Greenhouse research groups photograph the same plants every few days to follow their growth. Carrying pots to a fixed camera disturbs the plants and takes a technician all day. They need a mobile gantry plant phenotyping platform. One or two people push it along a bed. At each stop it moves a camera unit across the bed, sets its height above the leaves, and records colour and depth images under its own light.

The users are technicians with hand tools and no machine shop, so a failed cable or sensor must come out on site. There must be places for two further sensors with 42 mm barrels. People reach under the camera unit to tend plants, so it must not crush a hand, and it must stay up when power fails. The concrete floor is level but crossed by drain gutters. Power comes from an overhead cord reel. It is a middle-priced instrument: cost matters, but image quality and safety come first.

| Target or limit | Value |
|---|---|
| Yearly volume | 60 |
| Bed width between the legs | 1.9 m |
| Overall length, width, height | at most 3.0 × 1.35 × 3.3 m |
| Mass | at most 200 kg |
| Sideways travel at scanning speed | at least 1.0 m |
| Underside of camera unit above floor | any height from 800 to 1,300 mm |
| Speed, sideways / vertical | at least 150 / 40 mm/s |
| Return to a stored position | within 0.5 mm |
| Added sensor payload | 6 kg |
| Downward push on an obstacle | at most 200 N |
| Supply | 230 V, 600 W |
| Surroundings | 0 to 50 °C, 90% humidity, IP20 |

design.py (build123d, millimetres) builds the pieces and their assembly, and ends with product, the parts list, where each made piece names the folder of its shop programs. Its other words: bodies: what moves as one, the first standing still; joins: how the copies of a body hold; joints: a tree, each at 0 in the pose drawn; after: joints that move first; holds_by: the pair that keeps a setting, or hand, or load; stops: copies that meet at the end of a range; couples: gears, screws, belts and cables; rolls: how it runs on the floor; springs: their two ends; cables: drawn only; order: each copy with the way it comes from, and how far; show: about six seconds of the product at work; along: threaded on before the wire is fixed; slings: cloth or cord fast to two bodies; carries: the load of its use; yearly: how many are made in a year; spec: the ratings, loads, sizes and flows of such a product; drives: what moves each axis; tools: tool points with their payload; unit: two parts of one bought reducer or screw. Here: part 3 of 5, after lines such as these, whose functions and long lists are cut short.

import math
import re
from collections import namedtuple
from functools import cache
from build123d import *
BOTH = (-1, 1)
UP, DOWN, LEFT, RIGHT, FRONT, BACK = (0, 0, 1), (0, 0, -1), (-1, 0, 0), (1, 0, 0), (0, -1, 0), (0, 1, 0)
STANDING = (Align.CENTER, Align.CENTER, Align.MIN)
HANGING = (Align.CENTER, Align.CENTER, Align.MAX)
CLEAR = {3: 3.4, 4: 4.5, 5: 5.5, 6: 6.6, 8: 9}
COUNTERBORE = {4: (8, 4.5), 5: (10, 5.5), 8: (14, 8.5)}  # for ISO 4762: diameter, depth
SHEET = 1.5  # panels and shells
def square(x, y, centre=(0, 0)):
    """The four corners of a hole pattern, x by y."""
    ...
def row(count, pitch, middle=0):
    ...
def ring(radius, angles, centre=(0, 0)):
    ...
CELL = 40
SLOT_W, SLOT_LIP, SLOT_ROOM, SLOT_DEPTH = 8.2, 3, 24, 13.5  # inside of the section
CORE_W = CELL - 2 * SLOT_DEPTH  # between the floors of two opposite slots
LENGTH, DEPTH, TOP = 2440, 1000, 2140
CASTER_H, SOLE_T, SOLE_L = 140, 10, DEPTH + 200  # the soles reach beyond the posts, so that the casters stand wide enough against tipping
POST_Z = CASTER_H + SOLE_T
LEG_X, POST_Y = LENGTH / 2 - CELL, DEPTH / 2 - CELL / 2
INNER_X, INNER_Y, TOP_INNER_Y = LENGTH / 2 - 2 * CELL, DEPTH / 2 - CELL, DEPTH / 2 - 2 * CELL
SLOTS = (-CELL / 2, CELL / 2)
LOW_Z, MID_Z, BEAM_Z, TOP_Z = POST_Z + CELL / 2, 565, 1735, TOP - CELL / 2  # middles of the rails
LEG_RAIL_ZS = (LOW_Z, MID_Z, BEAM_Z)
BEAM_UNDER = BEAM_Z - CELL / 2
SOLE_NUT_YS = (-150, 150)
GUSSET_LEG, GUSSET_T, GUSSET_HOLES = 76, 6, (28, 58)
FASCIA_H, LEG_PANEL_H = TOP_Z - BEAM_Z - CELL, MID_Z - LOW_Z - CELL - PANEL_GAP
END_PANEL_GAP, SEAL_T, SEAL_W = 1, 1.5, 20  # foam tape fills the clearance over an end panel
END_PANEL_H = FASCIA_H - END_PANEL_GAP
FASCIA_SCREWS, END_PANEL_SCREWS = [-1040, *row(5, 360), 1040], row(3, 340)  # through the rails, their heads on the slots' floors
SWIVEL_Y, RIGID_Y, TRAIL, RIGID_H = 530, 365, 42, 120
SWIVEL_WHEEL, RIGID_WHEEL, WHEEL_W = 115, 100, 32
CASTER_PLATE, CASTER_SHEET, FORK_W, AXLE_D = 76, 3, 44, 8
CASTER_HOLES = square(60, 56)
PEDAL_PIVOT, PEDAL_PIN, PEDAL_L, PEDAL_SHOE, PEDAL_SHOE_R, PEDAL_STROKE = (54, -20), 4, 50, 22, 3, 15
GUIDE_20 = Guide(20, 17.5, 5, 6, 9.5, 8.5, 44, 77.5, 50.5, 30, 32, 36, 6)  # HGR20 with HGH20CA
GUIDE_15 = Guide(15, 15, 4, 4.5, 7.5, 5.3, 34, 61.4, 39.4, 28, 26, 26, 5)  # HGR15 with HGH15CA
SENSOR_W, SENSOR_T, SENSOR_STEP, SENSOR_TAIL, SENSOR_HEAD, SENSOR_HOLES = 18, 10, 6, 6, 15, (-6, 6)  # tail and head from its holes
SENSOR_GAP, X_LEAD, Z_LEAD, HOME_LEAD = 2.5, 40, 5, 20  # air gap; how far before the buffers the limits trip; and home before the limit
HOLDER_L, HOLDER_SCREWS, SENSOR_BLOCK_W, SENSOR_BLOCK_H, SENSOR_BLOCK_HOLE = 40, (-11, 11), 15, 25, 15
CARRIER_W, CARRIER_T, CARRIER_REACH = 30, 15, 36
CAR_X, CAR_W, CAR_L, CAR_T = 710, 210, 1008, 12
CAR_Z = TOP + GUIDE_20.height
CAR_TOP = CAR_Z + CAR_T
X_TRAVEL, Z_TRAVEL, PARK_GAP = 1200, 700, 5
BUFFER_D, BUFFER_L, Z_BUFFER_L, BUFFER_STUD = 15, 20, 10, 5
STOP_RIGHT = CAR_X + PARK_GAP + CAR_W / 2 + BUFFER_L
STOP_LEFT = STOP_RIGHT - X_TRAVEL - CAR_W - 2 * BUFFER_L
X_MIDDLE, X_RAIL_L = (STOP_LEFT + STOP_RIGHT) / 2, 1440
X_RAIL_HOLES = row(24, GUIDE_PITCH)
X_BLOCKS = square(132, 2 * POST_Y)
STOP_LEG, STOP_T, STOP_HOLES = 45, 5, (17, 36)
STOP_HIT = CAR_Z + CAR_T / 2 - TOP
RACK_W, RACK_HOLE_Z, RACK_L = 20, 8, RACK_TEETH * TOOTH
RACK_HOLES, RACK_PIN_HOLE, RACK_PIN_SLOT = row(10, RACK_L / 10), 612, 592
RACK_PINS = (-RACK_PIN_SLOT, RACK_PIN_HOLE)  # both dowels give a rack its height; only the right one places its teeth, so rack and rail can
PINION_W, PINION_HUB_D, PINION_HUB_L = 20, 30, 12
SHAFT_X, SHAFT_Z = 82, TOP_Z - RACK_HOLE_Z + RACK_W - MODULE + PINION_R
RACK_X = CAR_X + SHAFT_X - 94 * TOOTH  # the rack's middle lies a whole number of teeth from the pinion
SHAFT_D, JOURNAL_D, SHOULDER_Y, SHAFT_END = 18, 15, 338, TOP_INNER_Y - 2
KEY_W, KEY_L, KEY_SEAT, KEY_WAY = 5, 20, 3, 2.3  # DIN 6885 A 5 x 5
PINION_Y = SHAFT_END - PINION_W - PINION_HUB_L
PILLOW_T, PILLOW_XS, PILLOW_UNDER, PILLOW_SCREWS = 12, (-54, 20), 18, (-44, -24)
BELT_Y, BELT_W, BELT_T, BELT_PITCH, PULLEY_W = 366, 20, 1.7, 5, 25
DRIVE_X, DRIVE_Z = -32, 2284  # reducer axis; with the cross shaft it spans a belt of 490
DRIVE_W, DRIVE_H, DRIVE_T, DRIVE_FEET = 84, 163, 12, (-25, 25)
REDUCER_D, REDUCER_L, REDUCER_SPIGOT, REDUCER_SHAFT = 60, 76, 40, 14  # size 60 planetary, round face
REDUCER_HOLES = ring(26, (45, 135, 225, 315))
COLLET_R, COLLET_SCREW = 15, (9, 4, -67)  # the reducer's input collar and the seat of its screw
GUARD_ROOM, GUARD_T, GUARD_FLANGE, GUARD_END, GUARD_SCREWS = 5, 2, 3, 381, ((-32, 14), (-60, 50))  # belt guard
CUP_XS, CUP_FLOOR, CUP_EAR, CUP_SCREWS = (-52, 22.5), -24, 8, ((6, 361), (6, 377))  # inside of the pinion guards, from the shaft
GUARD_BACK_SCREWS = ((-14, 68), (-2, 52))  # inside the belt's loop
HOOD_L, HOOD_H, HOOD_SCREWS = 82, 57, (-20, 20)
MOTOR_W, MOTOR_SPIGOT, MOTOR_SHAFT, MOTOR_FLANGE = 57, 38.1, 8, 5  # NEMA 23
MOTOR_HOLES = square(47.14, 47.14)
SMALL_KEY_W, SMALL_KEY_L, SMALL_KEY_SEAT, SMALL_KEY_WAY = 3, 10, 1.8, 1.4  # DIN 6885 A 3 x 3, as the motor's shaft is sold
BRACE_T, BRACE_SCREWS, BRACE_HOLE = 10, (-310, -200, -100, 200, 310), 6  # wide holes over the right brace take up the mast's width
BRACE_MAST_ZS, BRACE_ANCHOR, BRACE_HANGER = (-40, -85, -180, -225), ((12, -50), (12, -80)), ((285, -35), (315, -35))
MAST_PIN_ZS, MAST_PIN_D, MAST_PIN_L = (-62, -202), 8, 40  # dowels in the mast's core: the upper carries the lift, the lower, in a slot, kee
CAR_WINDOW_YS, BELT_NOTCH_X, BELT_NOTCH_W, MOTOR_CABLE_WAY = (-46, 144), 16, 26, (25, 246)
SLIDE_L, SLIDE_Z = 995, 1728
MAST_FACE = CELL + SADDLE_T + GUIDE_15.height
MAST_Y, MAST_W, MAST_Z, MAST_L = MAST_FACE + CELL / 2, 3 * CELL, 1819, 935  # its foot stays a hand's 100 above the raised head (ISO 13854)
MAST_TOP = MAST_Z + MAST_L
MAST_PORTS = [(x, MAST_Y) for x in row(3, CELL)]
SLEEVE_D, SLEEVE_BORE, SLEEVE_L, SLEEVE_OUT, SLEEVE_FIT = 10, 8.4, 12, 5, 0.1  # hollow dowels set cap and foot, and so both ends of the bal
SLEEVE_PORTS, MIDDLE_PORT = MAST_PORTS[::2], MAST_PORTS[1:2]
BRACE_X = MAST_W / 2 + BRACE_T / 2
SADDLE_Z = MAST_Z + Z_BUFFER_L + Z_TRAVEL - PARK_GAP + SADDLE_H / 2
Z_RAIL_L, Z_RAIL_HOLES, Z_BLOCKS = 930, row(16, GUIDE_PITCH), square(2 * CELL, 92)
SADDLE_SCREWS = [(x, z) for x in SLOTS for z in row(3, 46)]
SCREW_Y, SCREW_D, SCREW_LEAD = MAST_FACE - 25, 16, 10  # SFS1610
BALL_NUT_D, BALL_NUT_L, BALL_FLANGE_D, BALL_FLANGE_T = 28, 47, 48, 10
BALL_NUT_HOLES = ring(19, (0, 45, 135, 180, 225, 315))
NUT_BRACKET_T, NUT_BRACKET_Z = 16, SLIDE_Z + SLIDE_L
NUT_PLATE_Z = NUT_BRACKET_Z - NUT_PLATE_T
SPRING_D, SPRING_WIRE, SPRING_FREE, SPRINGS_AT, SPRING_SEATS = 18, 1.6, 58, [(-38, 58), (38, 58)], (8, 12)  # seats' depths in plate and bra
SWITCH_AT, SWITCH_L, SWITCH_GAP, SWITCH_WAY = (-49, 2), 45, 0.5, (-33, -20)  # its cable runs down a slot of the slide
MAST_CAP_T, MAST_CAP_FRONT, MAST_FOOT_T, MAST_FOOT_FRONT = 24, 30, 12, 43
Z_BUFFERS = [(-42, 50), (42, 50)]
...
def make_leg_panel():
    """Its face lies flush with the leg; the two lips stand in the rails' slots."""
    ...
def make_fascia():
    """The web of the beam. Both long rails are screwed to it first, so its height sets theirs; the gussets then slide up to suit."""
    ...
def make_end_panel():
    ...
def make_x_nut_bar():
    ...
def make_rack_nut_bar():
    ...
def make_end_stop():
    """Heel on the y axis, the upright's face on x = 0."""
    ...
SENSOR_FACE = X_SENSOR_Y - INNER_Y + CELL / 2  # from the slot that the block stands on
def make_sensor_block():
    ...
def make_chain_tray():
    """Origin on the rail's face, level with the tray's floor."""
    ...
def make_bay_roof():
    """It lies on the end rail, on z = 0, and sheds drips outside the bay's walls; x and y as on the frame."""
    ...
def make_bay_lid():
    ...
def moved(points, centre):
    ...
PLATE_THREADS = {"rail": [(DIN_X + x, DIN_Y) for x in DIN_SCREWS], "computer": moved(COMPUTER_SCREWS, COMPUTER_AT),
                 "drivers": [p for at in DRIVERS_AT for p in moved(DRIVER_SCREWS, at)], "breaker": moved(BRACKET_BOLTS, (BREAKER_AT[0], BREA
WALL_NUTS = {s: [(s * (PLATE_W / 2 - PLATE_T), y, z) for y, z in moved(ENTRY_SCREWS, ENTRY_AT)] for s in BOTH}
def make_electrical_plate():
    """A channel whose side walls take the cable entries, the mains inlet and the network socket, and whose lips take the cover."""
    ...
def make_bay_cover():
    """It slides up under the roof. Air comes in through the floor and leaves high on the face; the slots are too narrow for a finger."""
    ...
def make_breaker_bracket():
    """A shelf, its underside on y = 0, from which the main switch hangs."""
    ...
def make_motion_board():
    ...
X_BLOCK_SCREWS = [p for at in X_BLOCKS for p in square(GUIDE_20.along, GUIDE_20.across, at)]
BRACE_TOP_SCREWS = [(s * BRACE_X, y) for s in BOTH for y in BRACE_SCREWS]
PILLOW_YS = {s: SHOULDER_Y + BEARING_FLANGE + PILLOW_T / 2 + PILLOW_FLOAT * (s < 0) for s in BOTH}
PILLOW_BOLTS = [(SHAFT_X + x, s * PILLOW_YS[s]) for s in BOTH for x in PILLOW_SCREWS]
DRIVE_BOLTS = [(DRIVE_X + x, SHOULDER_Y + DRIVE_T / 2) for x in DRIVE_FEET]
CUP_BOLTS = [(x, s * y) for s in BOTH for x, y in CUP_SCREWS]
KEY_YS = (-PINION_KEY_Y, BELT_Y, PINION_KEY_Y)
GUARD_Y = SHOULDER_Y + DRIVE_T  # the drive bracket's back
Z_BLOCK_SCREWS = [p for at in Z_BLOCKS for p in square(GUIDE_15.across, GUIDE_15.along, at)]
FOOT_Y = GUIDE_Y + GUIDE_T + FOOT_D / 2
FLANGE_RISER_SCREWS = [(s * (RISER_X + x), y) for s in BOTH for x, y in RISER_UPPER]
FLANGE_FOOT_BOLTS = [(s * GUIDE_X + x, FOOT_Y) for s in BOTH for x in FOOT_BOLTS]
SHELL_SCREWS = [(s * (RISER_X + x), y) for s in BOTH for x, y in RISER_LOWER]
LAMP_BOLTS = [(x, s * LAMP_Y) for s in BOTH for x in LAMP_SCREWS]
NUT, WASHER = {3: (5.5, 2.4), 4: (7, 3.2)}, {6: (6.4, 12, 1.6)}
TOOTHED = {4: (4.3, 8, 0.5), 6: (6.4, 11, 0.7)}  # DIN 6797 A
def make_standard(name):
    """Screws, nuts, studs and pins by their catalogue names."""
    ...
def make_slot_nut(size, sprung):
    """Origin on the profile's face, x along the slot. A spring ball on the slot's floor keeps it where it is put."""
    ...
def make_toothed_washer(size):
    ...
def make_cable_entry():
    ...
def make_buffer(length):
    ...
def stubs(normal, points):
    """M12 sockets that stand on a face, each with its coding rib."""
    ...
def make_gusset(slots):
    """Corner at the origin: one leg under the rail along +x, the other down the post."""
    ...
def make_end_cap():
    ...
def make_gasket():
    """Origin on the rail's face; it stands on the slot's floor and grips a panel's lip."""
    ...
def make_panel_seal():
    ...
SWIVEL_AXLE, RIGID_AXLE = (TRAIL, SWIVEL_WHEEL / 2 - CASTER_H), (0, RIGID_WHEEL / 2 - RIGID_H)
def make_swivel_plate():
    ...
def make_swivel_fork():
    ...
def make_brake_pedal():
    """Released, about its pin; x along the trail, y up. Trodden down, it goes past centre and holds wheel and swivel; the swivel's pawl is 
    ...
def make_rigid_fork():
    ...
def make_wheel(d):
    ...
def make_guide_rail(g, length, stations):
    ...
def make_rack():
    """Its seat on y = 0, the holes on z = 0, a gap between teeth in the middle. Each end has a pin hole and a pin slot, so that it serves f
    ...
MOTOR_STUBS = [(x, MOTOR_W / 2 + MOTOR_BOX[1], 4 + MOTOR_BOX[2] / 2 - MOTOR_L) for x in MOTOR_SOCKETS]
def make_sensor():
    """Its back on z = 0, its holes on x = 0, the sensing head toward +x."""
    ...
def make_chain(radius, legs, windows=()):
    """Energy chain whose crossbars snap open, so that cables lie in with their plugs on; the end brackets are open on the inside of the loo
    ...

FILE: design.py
def make_lamp():
    length, width, height = LAMP_BODY
    with BuildPart() as lamp:
        Box(length, width, height, align=STANDING)
        for y in row(4, 9):
            block(span(length - 40), span(4, y), (height - 6, height), Mode.SUBTRACT)
        window((0, 0), length - 44, width - 14, 3, (0, 1.5))
        holes(DOWN, [(x, 0, 0) for x in LAMP_SCREWS], 4, 8)
        stubs(UP, [(x, 0, height) for x in LAMP_SCREWS])  # in and out
    return lamp.part


def make_screen():
    """The 10.1 inch display module, 229 x 149, lies in the front, on the door; only the electronics stand through it."""
    with BuildPart() as screen:
        with BuildSketch():
            RectangleRounded(SCREEN_W, SCREEN_H, 3)
        extrude(amount=SCREEN_T)
        Box(*SCREEN_BODY, align=HANGING)
        holes(DOWN, level(SCREEN_SCREWS, 0), 3, 5.3)
    return screen.part


def make_glass():
    with BuildPart() as glass:
        Box(*GLASS_SIZE, 1, align=STANDING)
    return glass.part


BUTTON_HEADS = {"Stop button": [(14.5, 0), (14.5, 8), (10, 8), (10, 16), (20, 18), (20, 24), (14, 29), (0, 31)], "Mode switch": [(14.5, 0), (14.5, 10), (11, 12), (0, 12)],
                "Reset button": [(14.5, 0), (14.5, 8), (12, 9), (11, 9), (11, 10), (0, 10)], "Start button": [(15, 0), (15, 9), (12, 11), (11, 13), (0, 13)]}


def make_button(name):
    with BuildPart() as button:
        add(turned([(0, -BUTTON_L), (BUTTON_D / 2 - 1, -BUTTON_L), (BUTTON_D / 2 - 1, -14), (BUTTON_D / 2, -14), (BUTTON_D / 2, 0), *BUTTON_HEADS[name]]))
        if name == "Mode switch":
            along_y(outline([(-12, 10), (13, 10), (13, 26), (-9, 22)], 2), span(9))
    return button.part


def make_hinge_leaf(side):
    """Pin along y; the box's leaf (side -1) carries it, the door's leaf turns on it."""
    knuckle = HINGE_L / 3
    with BuildPart() as leaf:
        block((0, HINGE_T), span(HINGE_L), (side * (HINGE_T + 0.2), side * HINGE_LEAF))
        for y, length in ([(-knuckle, knuckle), (knuckle, knuckle)] if side < 0 else [(0, knuckle - 0.2)]):
            block((0, HINGE_T), span(length, y), (0, side * HINGE_LEAF))
            with Locations(*facing(BACK, [(0, y, 0)])):
                Cylinder(HINGE_T, length)
        with Locations(*facing(BACK, [(0, 0, 0)])):
            Cylinder(2 if side < 0 else 2.03, HINGE_L, mode=Mode.ADD if side < 0 else Mode.SUBTRACT)
        holes(RIGHT, [(HINGE_T, y, side * HINGE_SCREW_Z) for y in HINGE_SCREWS], 4, HINGE_T)
    return leaf.part


def make_latch_screw():
    """The door's side on z = 0. Screwed in, its plain end stands in the keeper; screwed out, its collar keeps it in the ferrule."""
    collar, knob = FERRULE_THREAD[0] - LATCH_TRAVEL, FERRULE_THREAD[1] + 0.5
    with BuildPart() as screw:
        add(turned([(0, -LATCH_L), (1.5, -LATCH_L), (2.5, 1 - LATCH_L), (2.5, 1), (3.9, 1), (3.9, collar), (2.5, collar), (2.5, knob), (8, knob), (8, knob + 5), (7, knob + 6), (0, knob + 6)]))
    return screw.part


def make_latch_ferrule():
    """Its shank is flared over the inside of the door."""
    (lip, top), shank, (flare, rim) = FERRULE_THREAD, FERRULE_HOLE / 2 - 0.05, FERRULE_FLARE
    with BuildPart() as ferrule:
        add(turned([(3.4, -BOX_T - rim), (flare, -BOX_T - rim), (flare, -BOX_T), (shank, -BOX_T), (shank, 0), (5.5, 0), (5.5, top), (2.5, top), (2.5, lip), (4, lip), (4, 1), (3.4, 1)]))
    return ferrule.part


def make_din_rail(length, screws):
    half = [(13.5, 0), (13.5, DIN_H - 1), (17.5, DIN_H - 1), (17.5, DIN_H), (12.5, DIN_H), (12.5, 1)]
    with BuildPart() as rail:
        along_x(outline(half + [(-y, z) for y, z in half[::-1]]), span(length))
        holes(UP, [(x, 0, 1) for x in screws], CLEAR[4], 1)
    return rail.part


def din_case(width, height, depth):
    """A case with a stepped front, screw terminals on both steps, and a spring foot for the rail."""
    step = DIN_H + depth - 12
    with BuildPart() as unit:
        block(span(width), span(height), (DIN_H - 3, step))
        block(span(width), span(height - DIN_STEPS), (step, DIN_H + depth))
        block(span(width), span(35), (DIN_H - 1, DIN_H), Mode.SUBTRACT)
        block(span(width), span(33.8), (0, DIN_H), Mode.SUBTRACT)
        holes(UP, [(x, s * (height / 2 - 7), step) for s in BOTH for x in row(min(width // 8, 6), 7.5)], 4.5, 3)
    return unit.part


def make_din_unit(name):
    return din_case(*DIN_UNITS[name][1:])


def make_breaker():
    face = DIN_H + BREAKER_BODY[2]
    with BuildPart() as breaker:
        add(din_case(*BREAKER_BODY))
        block(span(BREAKER_BODY[0] - 6), (-12, -5), (face, face + BREAKER_TOGGLE))
        block(span(8), (12, 18), (face, face + 1))  # test button
    return breaker.part


def make_computer():
    width, height, depth = COMPUTER_BODY
    with BuildPart() as computer:
        Box(width, height, depth, align=STANDING)
        Box(width, height + 30, 2, align=STANDING)
        for x in row(10, 10):
            block(span(5, x), span(height), (depth - 10, depth), Mode.SUBTRACT)
        holes(UP, level(COMPUTER_SCREWS, 2), CLEAR[4], 2)
    return computer.part

def make_driver():
    width, height, depth = DRIVER_BODY
    with BuildPart() as driver:
        Box(width, height, depth, align=STANDING)
        Box(width, height + 20, 2, align=STANDING)
        for y in row(3, 32):  # plug-in terminals: power and motor, encoder, signals
            block((-width / 2 - 8, 0), span(28, y), (10, 22))
        holes(UP, level(DRIVER_SCREWS, 2), CLEAR[4], 2)
    return driver.part


def d_socket():
    """Flange on z = 0, the body behind it."""
    with BuildSketch() as flange:
        RectangleRounded(*D_FLANGE[:2], 3)
    along_z(flange.sketch, (0, D_FLANGE[2]))
    Cylinder(D_HOLE / 2 - 0.2, D_DEPTH, align=HANGING)
    holes(UP, level(D_SCREWS, D_FLANGE[2]), CLEAR[3], D_FLANGE[2])


INLET_PINS = ring(5, (0, 120, 240))  # earth, live and neutral


def make_inlet():
    with BuildPart() as inlet:
        d_socket()
        add(turned([(0, D_FLANGE[2]), (9.5, D_FLANGE[2]), (9.5, -6), (10.2, -6), (10.2, -10), (9.5, -10), (9.5, -16), (0, -16)]), mode=Mode.SUBTRACT)
        with Locations(*level(INLET_PINS, -16)):
            Cylinder(1.2, 10, align=STANDING)
    return inlet.part


def make_mains_plug():
    """In its inlet."""
    face = D_FLANGE[2]
    with BuildPart() as plug:
        add(turned([(0, -15.5), (9.4, -15.5), (9.4, -9.5), (9.9, -6), (9.4, -6), (9.4, face), (11, face), (11, 8), (14, 12), (14, 50), (11, MAINS_PLUG_L - 8), (7, MAINS_PLUG_L), (0, MAINS_PLUG_L)]))
        block(span(8), (0, 17), (14, 34))
        holes(DOWN, level(INLET_PINS, -15.5), 2.5, 11)
    return plug.part


def make_network_socket():
    with BuildPart() as socket:
        d_socket()
        block(span(8.5), span(12), (-14, D_FLANGE[2]), Mode.SUBTRACT)
    return socket.part


def make_cord_anchor():
    """A saddle that squeezes the cord against the rail."""
    with BuildPart() as saddle:
        Box(*CORD_ANCHOR_BODY, align=STANDING)
        block(span(CORD_D), span(CORD_ANCHOR_BODY[1]), (0, CORD_D / 2), Mode.SUBTRACT)
        with Locations(*facing(BACK, [(0, 0, CORD_D / 2)])):
            Cylinder(CORD_D / 2, CORD_ANCHOR_BODY[1], mode=Mode.SUBTRACT)
        holes(UP, [(x, 0, CORD_ANCHOR_BODY[2]) for x in CORD_ANCHOR_SCREWS], CLEAR[5], CORD_ANCHOR_BODY[2])
    return saddle.part


# ---------------------------------------------------------------- where each copy stands

def raised(places, height):
    return [p * Pos(0, 0, height) for p in places]


def within(frame, places):
    return [frame * p for p in places]


def spot(origin, z=UP, x=RIGHT):
    return Location(Plane(origin, x_dir=x, z_dir=z))


def on_car(normal, points, along=None):
    return within(Pos(CAR_X, 0, 0), facing(normal, points, along))


def gusset_seats(corners, slots):
    under = facing(DOWN, [(x, y, 0) for x in GUSSET_HOLES for y in row(slots, CELL)], RIGHT)
    beside = facing(RIGHT, [(0, y, -z) for z in GUSSET_HOLES for y in row(slots, CELL)], UP)
    return [corner * p for corner in corners for p in under + beside]


def panel_nuts(panels, height, screws):
    return [panel * p for panel in panels for s in BOTH for p in facing((0, -s, 0), [(x, s * (height / 2 - SHEET), CELL / 2) for x in screws])]


CORNERS = [(sx, sy) for sx in BOTH for sy in BOTH]
HALF_TURNS = (Rot(0, 0, 180), Rot(0, 0, 0))
NARROW_GUSSETS = [spot((sx * INNER_X, sy * POST_Y, BEAM_UNDER), x=(-sx, 0, 0)) for sx, sy in CORNERS]
WIDE_GUSSETS = [spot((sx * LEG_X, sy * INNER_Y, BEAM_UNDER), x=(0, -sy, 0)) for sx, sy in CORNERS]
GUSSET_SEATS = gusset_seats(NARROW_GUSSETS, 1) + gusset_seats(WIDE_GUSSETS, 2)
FASCIAS = [spot((0, s * DEPTH / 2, (BEAM_Z + TOP_Z) / 2), (0, -s, 0)) for s in BOTH]
END_PANELS = [spot((s * LENGTH / 2, 0, BEAM_Z + CELL / 2 + END_PANEL_H / 2), (-s, 0, 0), BACK) for s in BOTH]
PANEL_SCREWS = [(x, s * POST_Y) for s in BOTH for x in FASCIA_SCREWS] + [(s * (LEG_X + CELL / 2), y) for s in BOTH for y in END_PANEL_SCREWS]
SOLE_SEATS = facing(DOWN, [(s * LEG_X + x, y, POST_Z) for s in BOTH for x in SLOTS for y in SOLE_NUT_YS], BACK)
SWIVELS = [Pos(sx * LEG_X, sy * SWIVEL_Y, CASTER_H) * Rot(0, 0, 90 - 90 * sy) for sx, sy in CORNERS]
RIGIDS = [Pos(sx * LEG_X, sy * RIGID_Y, CASTER_H) for sx, sy in CORNERS]
SWIVEL_WHEELS = [p * spot((0, *SWIVEL_AXLE), RIGHT, BACK) for p in SWIVELS]
RIGID_WHEELS = [p * spot((0, *RIGID_AXLE), RIGHT, BACK) for p in RIGIDS]
# A guide rail lies on its slot without a shoulder: the first of a pair is set to a straightedge, the second is eased and tightened again as the carriage runs along it.
X_RAILS = [Pos(X_MIDDLE, s * POST_Y, TOP) for s in BOTH]
Z_RAILS = on_car(FRONT, [(s * CELL, MAST_FACE, MAST_Z + MAST_L / 2) for s in BOTH], UP)
RACKS = [Pos(RACK_X, s * TOP_INNER_Y, TOP_Z) * Rot(0, 0, 90 + 90 * s) for s in BOTH]
RACK_SEAT = spot((0, 0, 0), BACK)
END_STOPS = [Pos(x, s * POST_Y, TOP) * turn for s in BOTH for x, turn in zip((STOP_LEFT, STOP_RIGHT), HALF_TURNS)]
STOP_SEATS = [p * Pos(x, 0, 0) for p in END_STOPS for x in STOP_HOLES]


def trip(first_block, g, travel, end, lead):
    """Where the head of a sensor lies that trips so far before the buffer at that end of an axis."""
    return PARK_GAP - travel * (end < 0) + end * (first_block + g.body / 2 - lead)


SENSED = ((-1, 1, 0), (1, 1, 0), (1, -1, HOME_LEAD))  # end of the axis, side of the machine, lead before the limit
SENSOR_BLOCKS = [spot((CAR_X + trip(X_BLOCKS[-1][0], GUIDE_20, X_TRAVEL, end, X_LEAD + lead) + end * SENSOR_HEAD, s * (INNER_Y - CELL / 2), TOP), x=(s, 0, 0)) for end, s, lead in SENSED]
CARRIERS = [spot((CAR_X + s * MAST_W / 2, MAST_Y, SADDLE_Z + trip(Z_BLOCKS[-1][1], GUIDE_15, Z_TRAVEL, end, Z_LEAD + lead) + SENSOR_HEAD), (s, 0, 0), (0, 0, s)) for end, s, lead in SENSED]
X_SENSORS = [p * spot((0, SENSOR_FACE, SENSOR_BLOCK_HOLE), BACK, (-end * s, 0, 0)) for p, (end, s, _) in zip(SENSOR_BLOCKS, SENSED)]
Z_SENSORS = [p * spot((0, CARRIER_REACH, CARRIER_STEP), DOWN, (-s, 0, 0)) for p, (_, s, _) in zip(CARRIERS, SENSED)]
SENSOR_BLOCK_SEATS, CARRIER_SEATS = ([p * Pos(x, 0, 0) for p in holders for x in HOLDER_SCREWS] for holders in (SENSOR_BLOCKS, CARRIERS))
sensor_screws = lambda sensors: [p * Pos(0, y, SENSOR_STEP) for p in sensors for y in SENSOR_HOLES]
TRAY_SEATS = facing(FRONT, [(TRAY_X + x, INNER_Y, BEAM_Z) for x in TRAY_SCREWS], RIGHT)
LID_SEATS = facing(UP, [(CELL / 2 - LEG_X, y, TOP) for y in LID_SCREWS], BACK)
PLATE_SEATS = within(BAY_FRAME, facing(UP, level(PLATE_SCREWS, -PLATE_T), RIGHT))
BOX_SEATS = within(BOX_FRAME, facing(UP, level(BOX_SCREWS, 0), BACK))
MAST_SEATS = [p for s in BOTH for p in on_car((s, 0, 0), [(s * MAST_W / 2, MAST_Y, CAR_Z + z) for z in BRACE_MAST_ZS], UP)]
INLET, NETWORK = (BAY_FRAME * spot((s * PLATE_W / 2, *at), (s, 0, 0), BACK) for s, at in zip(BOTH, (INLET_AT, NETWORK_AT)))
BREAKER = BAY_FRAME * spot((BREAKER_AT[0], BREAKER_SHELF, BREAKER_AT[1]), FRONT, UP)
CORD_ANCHOR = spot((-INNER_X, CORD_ANCHOR_Y, TOP_Z), RIGHT, BACK)
CORD_ANCHOR_SEATS = [CORD_ANCHOR * Pos(x, 0, 0) for x in CORD_ANCHOR_SCREWS]
BUTTONS = dict(zip(BUTTON_HEADS, within(BOX_FRAME, [Pos(BUTTON_X, y, DOOR_FACE) for y in BUTTON_YS[::-1]])))
HINGES = within(BOX_FRAME, [Pos(-BOX_W / 2 - HINGE_T, y, BOX_D) for y in HINGE_YS])
LATCH = BOX_FRAME * spot((BOX_W / 2 + DOOR_PLAY, 0, LATCH_Z), RIGHT, BACK)
REDUCER = spot((CAR_X + DRIVE_X, SHOULDER_Y, DRIVE_Z), BACK, LEFT)
X_MOTOR = REDUCER * Pos(0, 0, -REDUCER_L)
Z_MOTOR = spot((CAR_X, SCREW_Y, MOUNT_Z + MOUNT_H), DOWN, LEFT)
X_PLUGS, Z_PLUGS = (within(motor, facing(BACK, MOTOR_STUBS, UP)) for motor in (X_MOTOR, Z_MOTOR))
PINIONS = [spot((CAR_X + SHAFT_X, s * PINION_Y, SHAFT_Z), (0, s, 0), UP) for s in BOTH]
PILLOW_BEARINGS = [spot((CAR_X + SHAFT_X, s * SHOULDER_Y, SHAFT_Z), (0, s, 0)) for s in BOTH]
SHAFT_PULLEY, DRIVE_PULLEY = (spot((CAR_X + x, BELT_Y, z), BACK, UP) for x, z in ((SHAFT_X, SHAFT_Z), (DRIVE_X, DRIVE_Z)))
THRUST_BEARINGS = [Pos(CAR_X, SCREW_Y, THRUST_Z + k * THRUST[2]) for k in range(2)]
HEAD_ENDS = [spot((CAR_X + s * HEAD_L / 2, 0, HEAD_Z + HEAD_H / 2), (s, 0, 0), (0, s, 0)) for s in BOTH]
HEAD_SOCKETS = on_car(UP, [(s * SOCKET_X, y, FLANGE_Z) for s in BOTH for y in SOCKET_YS])  # left: cameras' power, spare, lamps; right: colour, spare, depth
INNER_SOCKETS, LAMP_SOCKETS = [p * spot((0, 0, -SOCKET_NECK), DOWN) for p in HEAD_SOCKETS], on_car(UP, level(LAMP_BOLTS, HEAD_Z + LAMP_BODY[2]))
CAMERA_SOCKETS = level(moved(COLOUR_SOCKETS, (COLOUR_X, 0)), SENSOR_PLATE_TOP + COLOUR_H) + level(moved(DEPTH_SOCKETS, (DEPTH_X, 0)), SENSOR_PLATE_TOP)
KEY_SEATS = [(0, SCREW_Y - bore / 2 + SMALL_KEY_SEAT, COUPLING_Z + z) for bore, z in zip(COUPLING_BORES, COUPLING_SCREWS)]
BOX_GLAND_PLACE = BOX_FRAME * spot((*BOX_GLAND, 0), DOWN)
TRAY_STUDS = facing(UP, [(X_CHAIN_FIXED + CHAIN_STUD_IN, X_CHAIN_Y + y, TRAY_Z - SHEET) for y in CHAIN_STUDS])
HANGER_STUDS = facing(DOWN, [(X_CHAIN_MOVING + CHAIN_STUD_IN, X_CHAIN_Y + y, SHELF_Z + ANCHOR_T) for y in CHAIN_STUDS])
ANCHOR_STUDS = on_car(FRONT, [(s * GUIDE_X + x, ANCHOR_Y + ANCHOR_T, Z_CHAIN_FIXED + CHAIN_STUD_IN) for s in BOTH for x in CHAIN_STUDS])
GUIDE_STUDS = on_car(BACK, [(s * GUIDE_X + x, GUIDE_Y, GUIDE_TOP - CHAIN_END + CHAIN_STUD_IN) for s in BOTH for x in CHAIN_STUDS])
EARTH_STUDS = [BAY_FRAME * Pos(*PLATE_EARTH, -PLATE_T), BAY_FRAME * Pos(*PLATE_BOND, -PLATE_T), BOX_FRAME * Pos(*BOX_EARTH, 0), BAY_FRAME * spot((*BAY_COVER_EARTH, PLATE_DEPTH + BAY_COVER_T), DOWN),
               spot((*ROOF_EARTH, TOP + SHEET), DOWN)]
EARTH_SEATS = [stud * Pos(0, 0, t) for stud, t in zip(EARTH_STUDS, (PLATE_T, PLATE_T, BOX_T, BAY_COVER_T, SHEET))]
FRAME_BOND = spot((FRAME_BOND_X, -INNER_Y, BEAM_Z), BACK)
ENTRIES = [BAY_FRAME * spot((s * PLATE_W / 2, *ENTRY_AT), (s, 0, 0), BACK) for s in BOTH]
DRIVE_SEATS = on_car(DOWN, level(DRIVE_BOLTS, CAR_Z))
set_screw = lambda hub, shaft_d, z=0: hub * spot((shaft_d / 2 + KEY_W - KEY_SEAT + 6, 0, z), RIGHT, BACK)
in_bay = lambda points, z=0: within(BAY_FRAME, [Pos(x, y, z) for x, y in points])

PLACES = {
    # frame
    "Sole plate": [Pos(s * LEG_X, 0, CASTER_H) for s in BOTH],
    "Post": [Pos(sx * LEG_X, sy * POST_Y, POST_Z) for sx, sy in CORNERS],
    "Leg rail": [spot((s * LEG_X, -INNER_Y, z), BACK, (s, 0, 0)) for s in BOTH for z in LEG_RAIL_ZS],
    "Beam rail": [spot((-INNER_X, s * POST_Y, BEAM_Z), RIGHT, BACK) for s in BOTH],
    "Top rail": [turn * spot((-LENGTH / 2, -INNER_Y, TOP_Z), RIGHT, BACK) for turn in HALF_TURNS[::-1]],
    "Top end rail": [spot((s * LEG_X, -TOP_INNER_Y, TOP_Z), BACK, (s, 0, 0)) for s in BOTH],
    "Central screw": [p for sx, sy in CORNERS for y, zs in ((INNER_Y, LEG_RAIL_ZS), (TOP_INNER_Y, [TOP_Z])) for p in facing((0, sy, 0), [(sx * LEG_X + x, sy * (y + SLOT_LIP), z) for x in SLOTS for z in zs])],
    "Post top screw": facing(UP, [(sx * LEG_X + x, sy * POST_Y, TOP - SLOT_DEPTH) for sx, sy in CORNERS for x in SLOTS]),
    "Post foot screw": facing(DOWN, [(sx * LEG_X + x, sy * POST_Y, CASTER_H) for sx, sy in CORNERS for x in SLOTS]),
    "Sole nut": SOLE_SEATS, "Sole screw": raised(SOLE_SEATS, SOLE_T),
    "Narrow gusset": NARROW_GUSSETS, "Wide gusset": WIDE_GUSSETS, "Gusset nut": GUSSET_SEATS, "Gusset screw": raised(GUSSET_SEATS, GUSSET_T),
    "Leg panel": [spot((sx * LEG_X + s * CELL, 0, LOW_Z + CELL / 2 + LEG_PANEL_H / 2), (-s, 0, 0), BACK) for sx, s in CORNERS],
    "Panel gasket": [spot((sx * LEG_X + x, 0, z + s * CELL / 2), (0, 0, s), BACK) for sx in BOTH for s, z in ((1, LOW_Z), (-1, MID_Z)) for x in SLOTS],
    "Fascia": FASCIAS, "End panel": END_PANELS, "Panel nut": panel_nuts(FASCIAS, FASCIA_H, FASCIA_SCREWS) + panel_nuts(END_PANELS, END_PANEL_H, END_PANEL_SCREWS),
    "Panel screw": facing(UP, level(PANEL_SCREWS, TOP_Z + CORE_W / 2)) + facing(DOWN, level(PANEL_SCREWS, BEAM_Z - CORE_W / 2)),
    "Panel seal": facing(UP, [(s * (LEG_X + CELL / 2), 0, TOP - CELL - END_PANEL_GAP) for s in BOTH], BACK),
    "End cap": [spot((sx * LENGTH / 2, sy * INNER_Y, TOP_Z), (sx, 0, 0), BACK) for sx, sy in CORNERS],
    "Swivel plate": SWIVELS, "Swivel fork": SWIVELS, "Swivel wheel": SWIVEL_WHEELS, "Brake pedal": [p * spot((0, *PEDAL_PIVOT), RIGHT, BACK) for p in SWIVELS],
    "Rigid fork": RIGIDS, "Rigid wheel": RIGID_WHEELS,
    "Caster screw": [caster * p for caster in SWIVELS + RIGIDS for p in facing(DOWN, level(CASTER_HOLES, -CASTER_SHEET))],
    # traverse, fixed side
    "X rail": X_RAILS, "X nut bar": raised(X_RAILS, -SLOT_LIP),
    "X rail screw": [rail * Pos(x, 0, GUIDE_20.rail_h - GUIDE_20.bore_h) for rail in X_RAILS for x in X_RAIL_HOLES],
    "Rack": RACKS, "Rack nut bar": [rack * RACK_SEAT * Pos(0, 0, -SLOT_LIP) for rack in RACKS],
    "Rack screw": [rack * RACK_SEAT * Pos(x, 0, RACK_W - 7) for rack in RACKS for x in RACK_HOLES],
    "Rack dowel": [rack * spot((-s * x, RACK_W, 0), FRONT) for s, rack in zip(BOTH, RACKS) for x in RACK_PINS],
    "End stop": END_STOPS, "Stop nut": STOP_SEATS, "Stop screw": raised(STOP_SEATS, STOP_T), "X buffer": [p * spot((0, 0, STOP_HIT), LEFT, BACK) for p in END_STOPS],
    "Sensor block": SENSOR_BLOCKS, "Sensor block nut": SENSOR_BLOCK_SEATS, "Sensor block screw": raised(SENSOR_BLOCK_SEATS, SENSOR_BLOCK_H),
    "X sensor": X_SENSORS, "X sensor screw": sensor_screws(X_SENSORS),
    "Chain tray": [Pos(TRAY_X, INNER_Y, TRAY_Z)], "Tray nut": TRAY_SEATS, "Tray screw": raised(TRAY_SEATS, SHEET),
    "X chain": [spot((X_LOOP_X, X_CHAIN_Y, X_LOOP_Z), RIGHT, BACK)],
    "Chain stud": TRAY_STUDS + HANGER_STUDS + ANCHOR_STUDS + GUIDE_STUDS,
    "Chain nut": raised(TRAY_STUDS, SHEET + CHAIN_WALL) + raised(HANGER_STUDS + ANCHOR_STUDS, ANCHOR_T + CHAIN_WALL) + raised(GUIDE_STUDS, GUIDE_T + CHAIN_WALL),
    # electrical bay
    "Bay roof": [Pos(0, 0, TOP)], "Bay lid": [Pos(LID_X, 0, TOP + SHEET)], "Lid nut": LID_SEATS, "Lid screw": raised(LID_SEATS, SHEET + LID_T),
    "Electrical plate": [BAY_FRAME], "Plate nut": PLATE_SEATS, "Plate screw": raised(PLATE_SEATS, PLATE_T),
    "DIN rail": in_bay([(DIN_X, DIN_Y)]), **{name: in_bay([(unit[0], DIN_Y)]) for name, unit in DIN_UNITS.items()},
    "Contactor": in_bay([(DIN_UNITS["Contactor"][0] + k * (DIN_UNITS["Contactor"][1] + 3), DIN_Y) for k in range(2)]),
    "Computer": in_bay([COMPUTER_AT]), "Driver": in_bay(DRIVERS_AT), "Breaker bracket": in_bay([(BREAKER_AT[0], BREAKER_SHELF)]), "Breaker rail": [BREAKER], "Breaker": [BREAKER],
    "Breaker rail screw": [BREAKER * Pos(x, 0, 1) for x in BREAKER_RAIL_SCREWS], "Breaker rail nut": [BREAKER * spot((x, 0, -BRACKET_T), DOWN) for x in BREAKER_RAIL_SCREWS],
    "Device screw": in_bay(PLATE_THREADS["rail"], 1) + in_bay(PLATE_THREADS["computer"] + PLATE_THREADS["drivers"] + PLATE_THREADS["breaker"], 2),
    "Inlet": [INLET], "Mains plug": [INLET], "Network socket": [NETWORK],
    "Inlet screw": [p * Pos(*at, D_FLANGE[2]) for p in (INLET, NETWORK) for at in D_SCREWS], "Inlet nut": [p * spot((*at, -PLATE_T), DOWN, BACK) for p in (INLET, NETWORK) for at in D_SCREWS],
    "Cord anchor": [CORD_ANCHOR], "Cord anchor nut": CORD_ANCHOR_SEATS, "Cord anchor screw": raised(CORD_ANCHOR_SEATS, CORD_ANCHOR_BODY[2]),
    "Chassis nut": within(BAY_FRAME, facing(DOWN, level(sum(PLATE_THREADS.values(), []), -PLATE_T) + level(BAY_COVER_SCREWS, PLATE_DEPTH - PLATE_T)) + facing(RIGHT, WALL_NUTS[-1]) + facing(LEFT, WALL_NUTS[1])),
    "Cable entry": ENTRIES, "Entry screw": [p * Pos(x, y, ENTRY_BODY[2]) for p in ENTRIES for x, y in ENTRY_SCREWS],
    "Bay cover": [BAY_FRAME], "Bay cover screw": in_bay(BAY_COVER_SCREWS, PLATE_DEPTH + BAY_COVER_T),
    "Bond nut": [FRAME_BOND], "Bond washer": [FRAME_BOND], "Bond screw": raised([FRAME_BOND], TOOTHED[6][2]),
    "Motion board": in_bay([BOARD_AT], BOARD_Z), "Standoff": in_bay(moved(BOARD_SCREWS, BOARD_AT), -PLATE_T), "Board screw": in_bay(moved(BOARD_SCREWS, BOARD_AT), BOARD_Z + BOARD_T),
    "Earth stud": EARTH_STUDS, "Earth washer": EARTH_SEATS, "Earth nut": raised(EARTH_SEATS, TOOTHED[4][2]),
    # control box
    "Control box": [BOX_FRAME], "Box nut": BOX_SEATS, "Box screw": raised(BOX_SEATS, BOX_T),
    "Keeper": [BOX_FRAME * Pos(BOX_W / 2 - BOX_T, 0, LATCH_Z)], "Latch screw": [LATCH], "Latch ferrule": [LATCH],
    "Box gland": [BOX_GLAND_PLACE], "Box gland nut": raised([BOX_GLAND_PLACE], -BOX_T - 5),
    "Door": [BOX_FRAME * spot((DOOR_PLAY / 2, 0, DOOR_FACE), DOWN)], "Box leaf": HINGES, "Door leaf": HINGES,
    "Box leaf screw": [hinge * p for hinge in HINGES for p in facing(RIGHT, [(HINGE_T + BOX_T, y, -HINGE_SCREW_Z) for y in HINGE_SCREWS])],
    "Door leaf screw": [hinge * p for hinge in HINGES for p in facing(RIGHT, [(HINGE_T + BOX_T, y, HINGE_SCREW_Z) for y in HINGE_SCREWS])],
    "Screen": [BOX_FRAME * Pos(SCREEN_X, 0, DOOR_FACE)], "Screen glass": [BOX_FRAME * Pos(SCREEN_X, GLASS_Y, DOOR_FACE + SCREEN_T)],
    "Screen screw": within(BOX_FRAME, facing(DOWN, level(moved(SCREEN_SCREWS, (SCREEN_X, 0)), DOOR_FACE - BOX_T))),
    **{name: [place] for name, place in BUTTONS.items()}, "Button nut": raised(BUTTONS.values(), -BOX_T - 5),
    # carriage
    "X block": [Pos(CAR_X + x, y, TOP) for x, y in X_BLOCKS], "Carriage plate": [Pos(CAR_X, 0, CAR_Z)],
    "X block screw": on_car(UP, level(X_BLOCK_SCREWS, CAR_TOP - COUNTERBORE[5][1])),
    "Brace": [Pos(CAR_X + s * BRACE_X, 0, CAR_Z) for s in BOTH], "Brace screw": on_car(UP, level(BRACE_TOP_SCREWS, CAR_TOP - COUNTERBORE[5][1])),
    "Pillow block": [Pos(CAR_X + SHAFT_X, s * PILLOW_YS[s], SHAFT_Z) for s in BOTH], "Pillow screw": on_car(DOWN, level(PILLOW_BOLTS, SHAFT_Z - PILLOW_UNDER)),
    "Pillow outer ring": PILLOW_BEARINGS, "Pillow inner ring": PILLOW_BEARINGS,
    "Cross shaft": [Pos(CAR_X + SHAFT_X, 0, SHAFT_Z)], "Key": [Pos(CAR_X + SHAFT_X, y, SHAFT_Z + JOURNAL_D / 2 - KEY_SEAT) for y in KEY_YS],
    "Pinion": PINIONS, "Shaft pulley": [SHAFT_PULLEY], "Drive pulley": [DRIVE_PULLEY], "Belt": [Pos(CAR_X + SHAFT_X, BELT_Y, SHAFT_Z)],
    "Shaft set screw": [set_screw(p, JOURNAL_D, PINION_HUB_L / 2) for p in PINIONS] + [set_screw(SHAFT_PULLEY, JOURNAL_D)], "Pulley set screw": [set_screw(DRIVE_PULLEY, REDUCER_SHAFT)],
    "Drive bracket": [Pos(CAR_X + DRIVE_X, SHOULDER_Y, CAR_TOP)], "Drive washer": DRIVE_SEATS, "Drive screw": raised(DRIVE_SEATS, WASHER[6][2]),
    "Guard back": [Pos(CAR_X, 0, CAR_TOP)], "Guard back screw": on_car(BACK, [(x, GUARD_Y + SHEET, CAR_TOP + z) for x, z in GUARD_BACK_SCREWS]),
    "Belt guard": [Pos(CAR_X, 0, CAR_TOP)], "Guard screw": on_car(BACK, [(x, GUARD_Y + SHEET + GUARD_FLANGE, CAR_TOP + z) for x, z in GUARD_SCREWS]),
    "Front cup": [Pos(CAR_X + SHAFT_X, 0, SHAFT_Z)], "Rear cup": [Pos(CAR_X + SHAFT_X, 0, SHAFT_Z)], "Cup screw": on_car(DOWN, level(CUP_BOLTS, CAR_Z - CUP_EAR)),
    "Grommet": on_car(UP, level([MOTOR_CABLE_WAY], CAR_Z)),
    "Reducer": [REDUCER], "Reducer output": [REDUCER], "Reducer input": [REDUCER], "Reducer screw": within(REDUCER, facing(UP, level(REDUCER_HOLES, DRIVE_T - COUNTERBORE[5][1]))),
    "X motor": [X_MOTOR], "X rotor": [X_MOTOR], "X motor screw": within(X_MOTOR, facing(DOWN, level(MOTOR_HOLES, -MOTOR_FLANGE))),
    "Collet screw": [REDUCER * spot(COLLET_SCREW, BACK)],
    "Motor plug": X_PLUGS + Z_PLUGS,
    "Pulley hood": [Pos(CAR_X + DRIVE_X, SHOULDER_Y, CAR_TOP + DRIVE_H)], "Hood screw": on_car(UP, [(DRIVE_X + x, SHOULDER_Y + DRIVE_T / 2, CAR_TOP + DRIVE_H + SHEET) for x in HOOD_SCREWS]),
    "Chain hanger": [Pos(CAR_X - BRACE_X - BRACE_T / 2, 0, SHELF_Z)], "Left anchor": [Pos(CAR_X, 0, ANCHOR_ZS[0])], "Right anchor": [Pos(CAR_X, 0, ANCHOR_ZS[0])],
    "Anchor screw": [p for s, seats in ((-1, BRACE_ANCHOR + BRACE_HANGER), (1, BRACE_ANCHOR)) for p in on_car((s, 0, 0), [(s * (BRACE_X + BRACE_T / 2 + ANCHOR_T), y, CAR_Z + z) for y, z in seats])],
    "Z chain": [Pos(CAR_X + s * GUIDE_X, Z_LOOP_Y, Z_LOOP_Z) for s in BOTH],

    "Cover half": [Pos(CAR_X, COVER_Y, CAR_TOP) * turn for turn in HALF_TURNS], "Cover cap": [Pos(CAR_X, COVER_Y, CAR_TOP + COVER_H)],
    "Cover screw": on_car(UP, level(moved(COVER_SCREWS, (0, COVER_Y)), CAR_TOP + COVER_T)),
    # lift, fixed side
    "Mast": [Pos(CAR_X, MAST_Y, MAST_Z)], "Mast nut": MAST_SEATS, "Mast screw": raised(MAST_SEATS, BRACE_T),
    "Mast dowel": [p for s in BOTH for p in on_car((-s, 0, 0), [(s * (BRACE_X + BRACE_T / 2), MAST_Y, CAR_Z + z) for z in MAST_PIN_ZS])],
    "Z rail": Z_RAILS, "Z nut bar": raised(Z_RAILS, -SLOT_LIP),
    "Z rail screw": [rail * Pos(x, 0, GUIDE_15.rail_h - GUIDE_15.bore_h) for rail in Z_RAILS for x in Z_RAIL_HOLES],
    "Mast cap": [Pos(CAR_X, 0, MAST_TOP)], "Mast cap screw": on_car(UP, level(MAST_PORTS, MOUNT_Z - COUNTERBORE[8][1])),
    "Mast foot": [Pos(CAR_X, 0, MAST_Z - MAST_FOOT_T)], "Mast foot screw": on_car(DOWN, level(MAST_PORTS, MAST_Z - MAST_FOOT_T)),
    "Hollow dowel": on_car(UP, level(SLEEVE_PORTS, MAST_Z + SLEEVE_OUT - SLEEVE_L)) + on_car(DOWN, level(SLEEVE_PORTS, MAST_TOP - SLEEVE_OUT + SLEEVE_L)),
    "Z buffer": on_car(UP, level(Z_BUFFERS, MAST_Z)) + on_car(DOWN, level(Z_BUFFERS, MAST_TOP)),
    "Sensor carrier": CARRIERS, "Carrier nut": CARRIER_SEATS, "Carrier screw": raised(CARRIER_SEATS, CARRIER_T - COUNTERBORE[5][1]), "Z sensor": Z_SENSORS, "Z sensor screw": sensor_screws(Z_SENSORS),
    "Ball screw": [Pos(CAR_X, SCREW_Y, MAST_Z)], "Thrust outer ring": THRUST_BEARINGS, "Thrust inner ring": THRUST_BEARINGS,
    "Steady outer ring": [Pos(CAR_X, SCREW_Y, STEADY_Z)], "Steady inner ring": [Pos(CAR_X, SCREW_Y, STEADY_Z)], "Circlip": [Pos(CAR_X, SCREW_Y, STEADY_Z - 1)],
    "Locknut": [Pos(CAR_X, SCREW_Y, MOUNT_Z - MOUNT_SPIGOT)], "Coupling": [Pos(CAR_X, SCREW_Y, COUPLING_Z)],
    "Coupling key": on_car(FRONT, KEY_SEATS, RIGHT), "Coupling set screw": raised(on_car(FRONT, KEY_SEATS), SMALL_KEY_W + 6),
    "Motor mount": [Pos(CAR_X, SCREW_Y, MOUNT_Z)], "Z motor": [Z_MOTOR], "Z rotor": [Z_MOTOR], "Z motor screw": within(Z_MOTOR, facing(DOWN, level(MOTOR_HOLES, -MOTOR_FLANGE))),
    # ball nut
    "Ball nut": [spot((CAR_X, SCREW_Y, NUT_PLATE_Z), DOWN)], "Ball nut screw": on_car(DOWN, level(moved(BALL_NUT_HOLES, (0, SCREW_Y)), NUT_PLATE_Z - BALL_FLANGE_T)),
    "Nut plate": [Pos(CAR_X, 0, NUT_PLATE_Z)], "Relief spring": on_car(UP, level(SPRINGS_AT, NUT_BRACKET_Z - SPRING_SEATS[0])),
    # slide and head
    "Z block": on_car(FRONT, [(x, MAST_FACE, SADDLE_Z + z) for x, z in Z_BLOCKS], UP), "Saddle": [Pos(CAR_X, CELL, SADDLE_Z)],
    "Z block screw": on_car(FRONT, [(x, CELL + COUNTERBORE[4][1], SADDLE_Z + z) for x, z in Z_BLOCK_SCREWS]),
    "Slide": [Pos(CAR_X, 0, SLIDE_Z)], "Saddle screw": on_car(FRONT, [(x, CELL - SLOT_LIP, SADDLE_Z + z) for x, z in SADDLE_SCREWS]),
    "Nut bracket": [Pos(CAR_X, 0, NUT_BRACKET_Z)], "Nut bracket screw": on_car(UP, level(square(CELL, CELL), NUT_BRACKET_Z + NUT_BRACKET_T)),
    "Contact switch": on_car(UP, level([SWITCH_AT], NUT_BRACKET_Z + SWITCH_GAP)), "Switch nut": on_car(UP, level([SWITCH_AT], NUT_BRACKET_Z + NUT_BRACKET_T)),
    "Head flange": [Pos(CAR_X, 0, FLANGE_Z)], "Flange screw": on_car(DOWN, level(square(CELL, CELL), FLANGE_Z)),
    "Guide foot": [Pos(CAR_X + s * GUIDE_X, FOOT_Y, FLANGE_TOP) for s in BOTH], "Guide foot screw": on_car(UP, level(FLANGE_FOOT_BOLTS, FLANGE_TOP + FOOT_H)),
    "Chain guide": [Pos(CAR_X + s * GUIDE_X, GUIDE_Y, FLANGE_TOP) for s in BOTH], "Guide screw": on_car(FRONT, [(s * GUIDE_X + x, GUIDE_Y, FLANGE_TOP + z) for s in BOTH for x, z in FOOT_SCREWS]),
    "Riser": [Pos(CAR_X, 0, HEAD_TOP) * turn * Pos(RISER_X, 0, 0) for turn in HALF_TURNS], "Riser screw": on_car(UP, level(FLANGE_RISER_SCREWS, FLANGE_TOP)),
    "Head shell": [Pos(CAR_X, 0, HEAD_Z)], "Head end": HEAD_ENDS, "Grip": [end * Pos(0, -GRIP_DROP) for end in HEAD_ENDS],
    "Hanger": [Pos(CAR_X, 0, SENSOR_PLATE_TOP) * turn for turn in HALF_TURNS], "Hanger screw": on_car(DOWN, level(SHELL_SCREWS, HEAD_TOP - SHEET - HANGER_T)),
    "Hanger grommet": [p for s in BOTH for p in on_car((s, 0, 0), [(s * (HANGER_X - HANGER_T), 0, HANGER_WAY_Z)])], "Key stud": on_car(DOWN, level([KEY_STUD], SENSOR_PLATE_TOP + HANGER_T)),
    "Head socket": HEAD_SOCKETS, "Head socket nut": raised(HEAD_SOCKETS, RISER_POCKET[2] - RISER_H - 5), "Head plug": raised(HEAD_SOCKETS, SOCKET_COLLAR),
    "Inner plug": [p for p in INNER_SOCKETS if p.position.Y], "Camera plug": on_car(UP, CAMERA_SOCKETS), "Socket cap": [p for p in INNER_SOCKETS if not p.position.Y] + LAMP_SOCKETS[:1],
    "Lamp plug": LAMP_SOCKETS[1:], "Blanking plug": on_car(DOWN, level(SPARE_SEATS, HEAD_Z - SHEET)),
    "Sensor plate": [Pos(CAR_X, 0, SENSOR_PLATE_Z)], "Dowel": on_car(UP, level(SENSOR_PINS, SENSOR_PLATE_Z)),
    "Hanger nut": on_car(UP, level(SENSOR_SCREWS, SENSOR_PLATE_TOP + HANGER_T)), "Sensor plate screw": on_car(DOWN, level(SENSOR_SCREWS, SENSOR_PLATE_Z)),
    "Colour camera": [Pos(CAR_X + COLOUR_X, 0, SENSOR_PLATE_TOP)], "Colour camera screw": on_car(DOWN, level(moved(COLOUR_HOLES, (COLOUR_X, 0)), SENSOR_PLATE_Z)),
    "Depth camera": [Pos(CAR_X + DEPTH_X, 0, SENSOR_PLATE_Z)], "Depth camera screw": on_car(UP, level(moved(DEPTH_HOLES, (DEPTH_X, 0)), SENSOR_PLATE_TOP)),
    "Aperture plate": [Pos(CAR_X, 0, HEAD_Z)], "Shell nut": on_car(UP, level(APERTURE_SCREWS, HEAD_Z + SHEET)), "Aperture screw": on_car(DOWN, level(APERTURE_SCREWS, HEAD_Z - SHEET)),
    "Lamp": [Pos(CAR_X, s * LAMP_Y, HEAD_Z) for s in BOTH], "Lamp screw": on_car(DOWN, level(LAMP_BOLTS, HEAD_Z - SHEET)),
}

STANDARD = {
    "Central screw": "ISO7380 M8x20", "Post top screw": "ISO4762 M8x45", "Post foot screw": "ISO10642 M8x25", "Sole screw": "ISO10642 M8x20", "Gusset screw": "ISO7380 M8x16",
    "Panel screw": "ISO4762 M4x35", "Panel nut": "CLINCH M4", "Caster screw": "ISO7380 M6x12", "X rail screw": "ISO4762 M5x20", "Rack screw": "ISO4762 M6x25", "Stop screw": "ISO7380 M6x16",
    "Sensor block screw": "ISO7380 M5x35", "X sensor screw": "ISO4762 M3x10", "Tray screw": "ISO7380 M5x10", "Chain stud": "STUD M4x12", "Chain nut": "ISO4032 M4", "Lid screw": "ISO10642 M6x16", "Plate screw": "ISO7380 M6x12",
    "Device screw": "ISO7380 M4x6", "Inlet screw": "ISO4762 M3x8", "Standoff": "STANDOFF M3x8", "Board screw": "ISO7380 M3x6", "Earth stud": "STUD M4x12", "Earth nut": "ISO4032 M4",
    "Chassis nut": "CLINCH M4", "Inlet nut": "ISO4032 M3", "Entry screw": "ISO7380 M4x10", "Bay cover screw": "ISO7380 M4x6", "Bond screw": "ISO7380 M6x10",
    "Drive washer": "ISO7089 M6", "Guard back screw": "ISO7380 M4x10", "Guard screw": "ISO7380 M4x12", "Cup screw": "ISO7380 M4x16",
    "Box screw": "ISO7380 M6x10", "Box leaf screw": "ISO7380 M4x5", "Door leaf screw": "ISO7380 M4x5", "Screen screw": "ISO7380 M3x5",
    "X block screw": "ISO4762 M5x12", "Brace screw": "ISO4762 M5x20", "Pillow screw": "ISO4762 M6x50", "Shaft set screw": "ISO4026 M4x6", "Pulley set screw": "ISO4026 M4x6",
    "Drive screw": "ISO4762 M6x25", "Reducer screw": "ISO4762 M5x16", "X motor screw": "ISO4762 M4x12", "Collet screw": "ISO4762 M4x12", "Hood screw": "ISO7380 M4x10", "Anchor screw": "ISO7380 M5x12", "Cover screw": "ISO7380 M4x10",
    "Mast screw": "ISO7380 M8x20", "Z rail screw": "ISO4762 M4x20", "Mast cap screw": "ISO4762 M8x35", "Mast foot screw": "ISO7380 M8x35", "Carrier screw": "ISO4762 M5x20", "Z sensor screw": "ISO4762 M3x10",
    "Coupling set screw": "ISO4026 M4x6", "Z motor screw": "ISO4762 M5x70", "Z block screw": "ISO4762 M4x20", "Saddle screw": "ISO7380 M8x20", "Nut bracket screw": "ISO4762 M8x35",
    "Ball nut screw": "ISO4762 M5x20", "Flange screw": "ISO10642 M8x25", "Guide foot screw": "ISO4762 M6x80", "Guide screw": "ISO7380 M5x12", "Riser screw": "ISO4762 M6x25",
    "Hanger screw": "ISO7380 M6x16", "Dowel": "ISO2338 6x12", "Hanger nut": "CLINCH M5", "Sensor plate screw": "ISO4762 M5x12", "Colour camera screw": "ISO4762 M3x10",
    "Depth camera screw": "ISO4762 M4x12", "Shell nut": "CLINCH M4", "Aperture screw": "ISO7380 M4x8", "Lamp screw": "ISO7380 M4x8", "Key stud": "STUD M4x8",
    "Rack dowel": "ISO2338 6x45", "Mast dowel": f"ISO2338 {MAST_PIN_D}x{MAST_PIN_L}", "Breaker rail screw": "ISO7380 M4x6", "Breaker rail nut": "CLINCH M4", "Cord anchor screw": "ISO7380 M5x20",
}
# These clamp less than their own diameter, and stretch too little to stay tight: they are bought with a locking patch on the thread (DIN 267-28).
PATCHED = ("Central screw", "Gusset screw", "Caster screw", "Stop screw", "Tray screw", "Plate screw", "Device screw", "Breaker rail screw", "Bay cover screw", "Box screw", "Box leaf screw", "Door leaf screw",
           "Guard back screw", "Hood screw", "Anchor screw", "Cover screw", "Saddle screw", "Guide screw", "Hanger screw", "Aperture screw", "Lamp screw")
SLOT_NUTS = {"Sole nut": 8, "Gusset nut": 8, "Mast nut": 8, "Stop nut": 6, "Lid nut": 6, "Plate nut": 6, "Box nut": 6, "Bond nut": 6, "Cord anchor nut": 5, "Tray nut": 5, "Sensor block nut": 5, "Carrier nut": 5}
SPRUNG_NUTS = ("Gusset nut", "Mast nut", "Box nut", "Carrier nut")  # those in upright slots


def copies(name, shape=None):
    """The piece at each of its places; fasteners are built from their catalogue names."""
    if shape is None:
        shape = make_slot_nut(SLOT_NUTS[name], name in SPRUNG_NUTS) if name in SLOT_NUTS else make_standard(STANDARD[name])
    return [place * shape for place in PLACES[name]]


if __name__ == "__main__":
    assembly = Compound(children=[
        *copies("Sole plate", make_sole_plate()),  # Sole plate
        *copies("Post", make_post()),  # Post
        *copies("Leg rail", make_leg_rail()),  # Leg rail
        *copies("Beam rail", make_beam_rail()),  # Beam rail
        *copies("Top rail", make_top_rail()),  # Top rail
        *copies("Top end rail", make_top_end_rail()),  # Top end rail
        *copies("Central screw"),  # Central screw
        *copies("Post top screw"),  # Post top screw
        *copies("Post foot screw"),  # Post foot screw
        *copies("Sole nut"),  # Sole nut
        *copies("Sole screw"),  # Sole screw
        *copies("Narrow gusset", make_gusset(1)),  # Narrow gusset
        *copies("Wide gusset", make_gusset(2)),  # Wide gusset
        *copies("Gusset nut"),  # Gusset nut
        *copies("Gusset screw"),  # Gusset screw
        *copies("Leg panel", make_leg_panel()),  # Leg panel
        *copies("Panel gasket", make_gasket()),  # Panel gasket
        *copies("Fascia", make_fascia()),  # Fascia
        *copies("End panel", make_end_panel()),  # End panel
        *copies("Panel nut"),  # Panel nut
        *copies("Panel screw"),  # Panel screw
        *copies("Panel seal", make_panel_seal()),  # Panel seal
        *copies("End cap", make_end_cap()),  # End cap
        *copies("Swivel plate", make_swivel_plate()),  # Swivel plate
        *copies("Swivel fork", make_swivel_fork()),  # Swivel fork
        *copies("Swivel wheel", make_wheel(SWIVEL_WHEEL)),  # Swivel wheel
        *copies("Brake pedal", make_brake_pedal()),  # Brake pedal
        *copies("Rigid fork", make_rigid_fork()),  # Rigid fork
        *copies("Rigid wheel", make_wheel(RIGID_WHEEL)),  # Rigid wheel
        *copies("Caster screw"),  # Caster screw
        *copies("X rail", make_guide_rail(GUIDE_20, X_RAIL_L, X_RAIL_HOLES)),  # X rail
        *copies("X nut bar", make_x_nut_bar()),  # X nut bar
        *copies("X rail screw"),  # X rail screw
        *copies("Rack", make_rack()),  # Rack
        *copies("Rack nut bar", make_rack_nut_bar()),  # Rack nut bar
        *copies("Rack screw"),  # Rack screw
        *copies("Rack dowel"),  # Rack dowel
        *copies("End stop", make_end_stop()),  # End stop
        *copies("Stop nut"),  # Stop nut
        *copies("Stop screw"),  # Stop screw
        *copies("X buffer", make_buffer(BUFFER_L)),  # X buffer
        *copies("Sensor block", make_sensor_block()),  # Sensor block
        *copies("Sensor block nut"),  # Sensor block nut
        *copies("Sensor block screw"),  # Sensor block screw
        *copies("X sensor", make_sensor()),  # X sensor
        *copies("X sensor screw"),  # X sensor screw
        *copies("Chain tray", make_chain_tray()),  # Chain tray
        *copies("Tray nut"),  # Tray nut
        *copies("Tray screw"),  # Tray screw
        *copies("X chain", make_chain(X_CHAIN_R, (X_LOOP_X - X_CHAIN_FIXED, X_LOOP_X - X_CHAIN_MOVING))),  # X chain
        *copies("Chain stud"),  # Chain stud
        *copies("Chain nut"),  # Chain nut
        *copies("Bay roof", make_bay_roof()),  # Bay roof
        *copies("Bay lid", make_bay_lid()),  # Bay lid
        *copies("Lid nut"),  # Lid nut
        *copies("Lid screw"),  # Lid screw
        *copies("Electrical plate", make_electrical_plate()),  # Electrical plate
        *copies("Plate nut"),  # Plate nut
        *copies("Plate screw"),  # Plate screw
        *copies("DIN rail", make_din_rail(DIN_L, DIN_SCREWS)),  # DIN rail
        *copies("Mains block", make_din_unit("Mains block")),  # Mains block
        *copies("Motor supply", make_din_unit("Motor supply")),  # Motor supply
        *copies("Logic supply", make_din_unit("Logic supply")),  # Logic supply
        *copies("Camera supply", make_din_unit("Camera supply")),  # Camera supply
        *copies("Safety relay", make_din_unit("Safety relay")),  # Safety relay
        *copies("Contactor", make_din_unit("Contactor")),  # Contactor
        *copies("Terminal block", make_din_unit("Terminal block")),  # Terminal block
        *copies("Computer", make_computer()),  # Computer
        *copies("Driver", make_driver()),  # Driver
        *copies("Breaker bracket", make_breaker_bracket()),  # Breaker bracket
        *copies("Breaker rail", make_din_rail(BREAKER_RAIL_L, BREAKER_RAIL_SCREWS)),  # Breaker rail
        *copies("Breaker rail screw"),  # Breaker rail screw
        *copies("Breaker rail nut"),  # Breaker rail nut
        *copies("Breaker", make_breaker()),  # Breaker
        *copies("Inlet", make_inlet()),  # Inlet
        *copies("Device screw"),  # Device screw
        *copies("Inlet screw"),  # Inlet screw
        *copies("Inlet nut"),  # Inlet nut
        *copies("Mains plug", make_mains_plug()),  # Mains plug
        *copies("Network socket", make_network_socket()),  # Network socket
        *copies("Cord anchor", make_cord_anchor()),  # Cord anchor
        *copies("Cord anchor nut"),  # Cord anchor nut
        *copies("Cord anchor screw"),  # Cord anchor screw
        *copies("Chassis nut"),  # Chassis nut
        *copies("Cable entry", make_cable_entry()),  # Cable entry
        *copies("Entry screw"),  # Entry screw
        *copies("Bay cover", make_bay_cover()),  # Bay cover
        *copies("Bay cover screw"),  # Bay cover screw
        *copies("Bond nut"),  # Bond nut
        *copies("Bond washer", make_toothed_washer(6)),  # Bond washer
        *copies("Bond screw"),  # Bond screw
        *copies("Motion board", make_motion_board()),  # Motion board
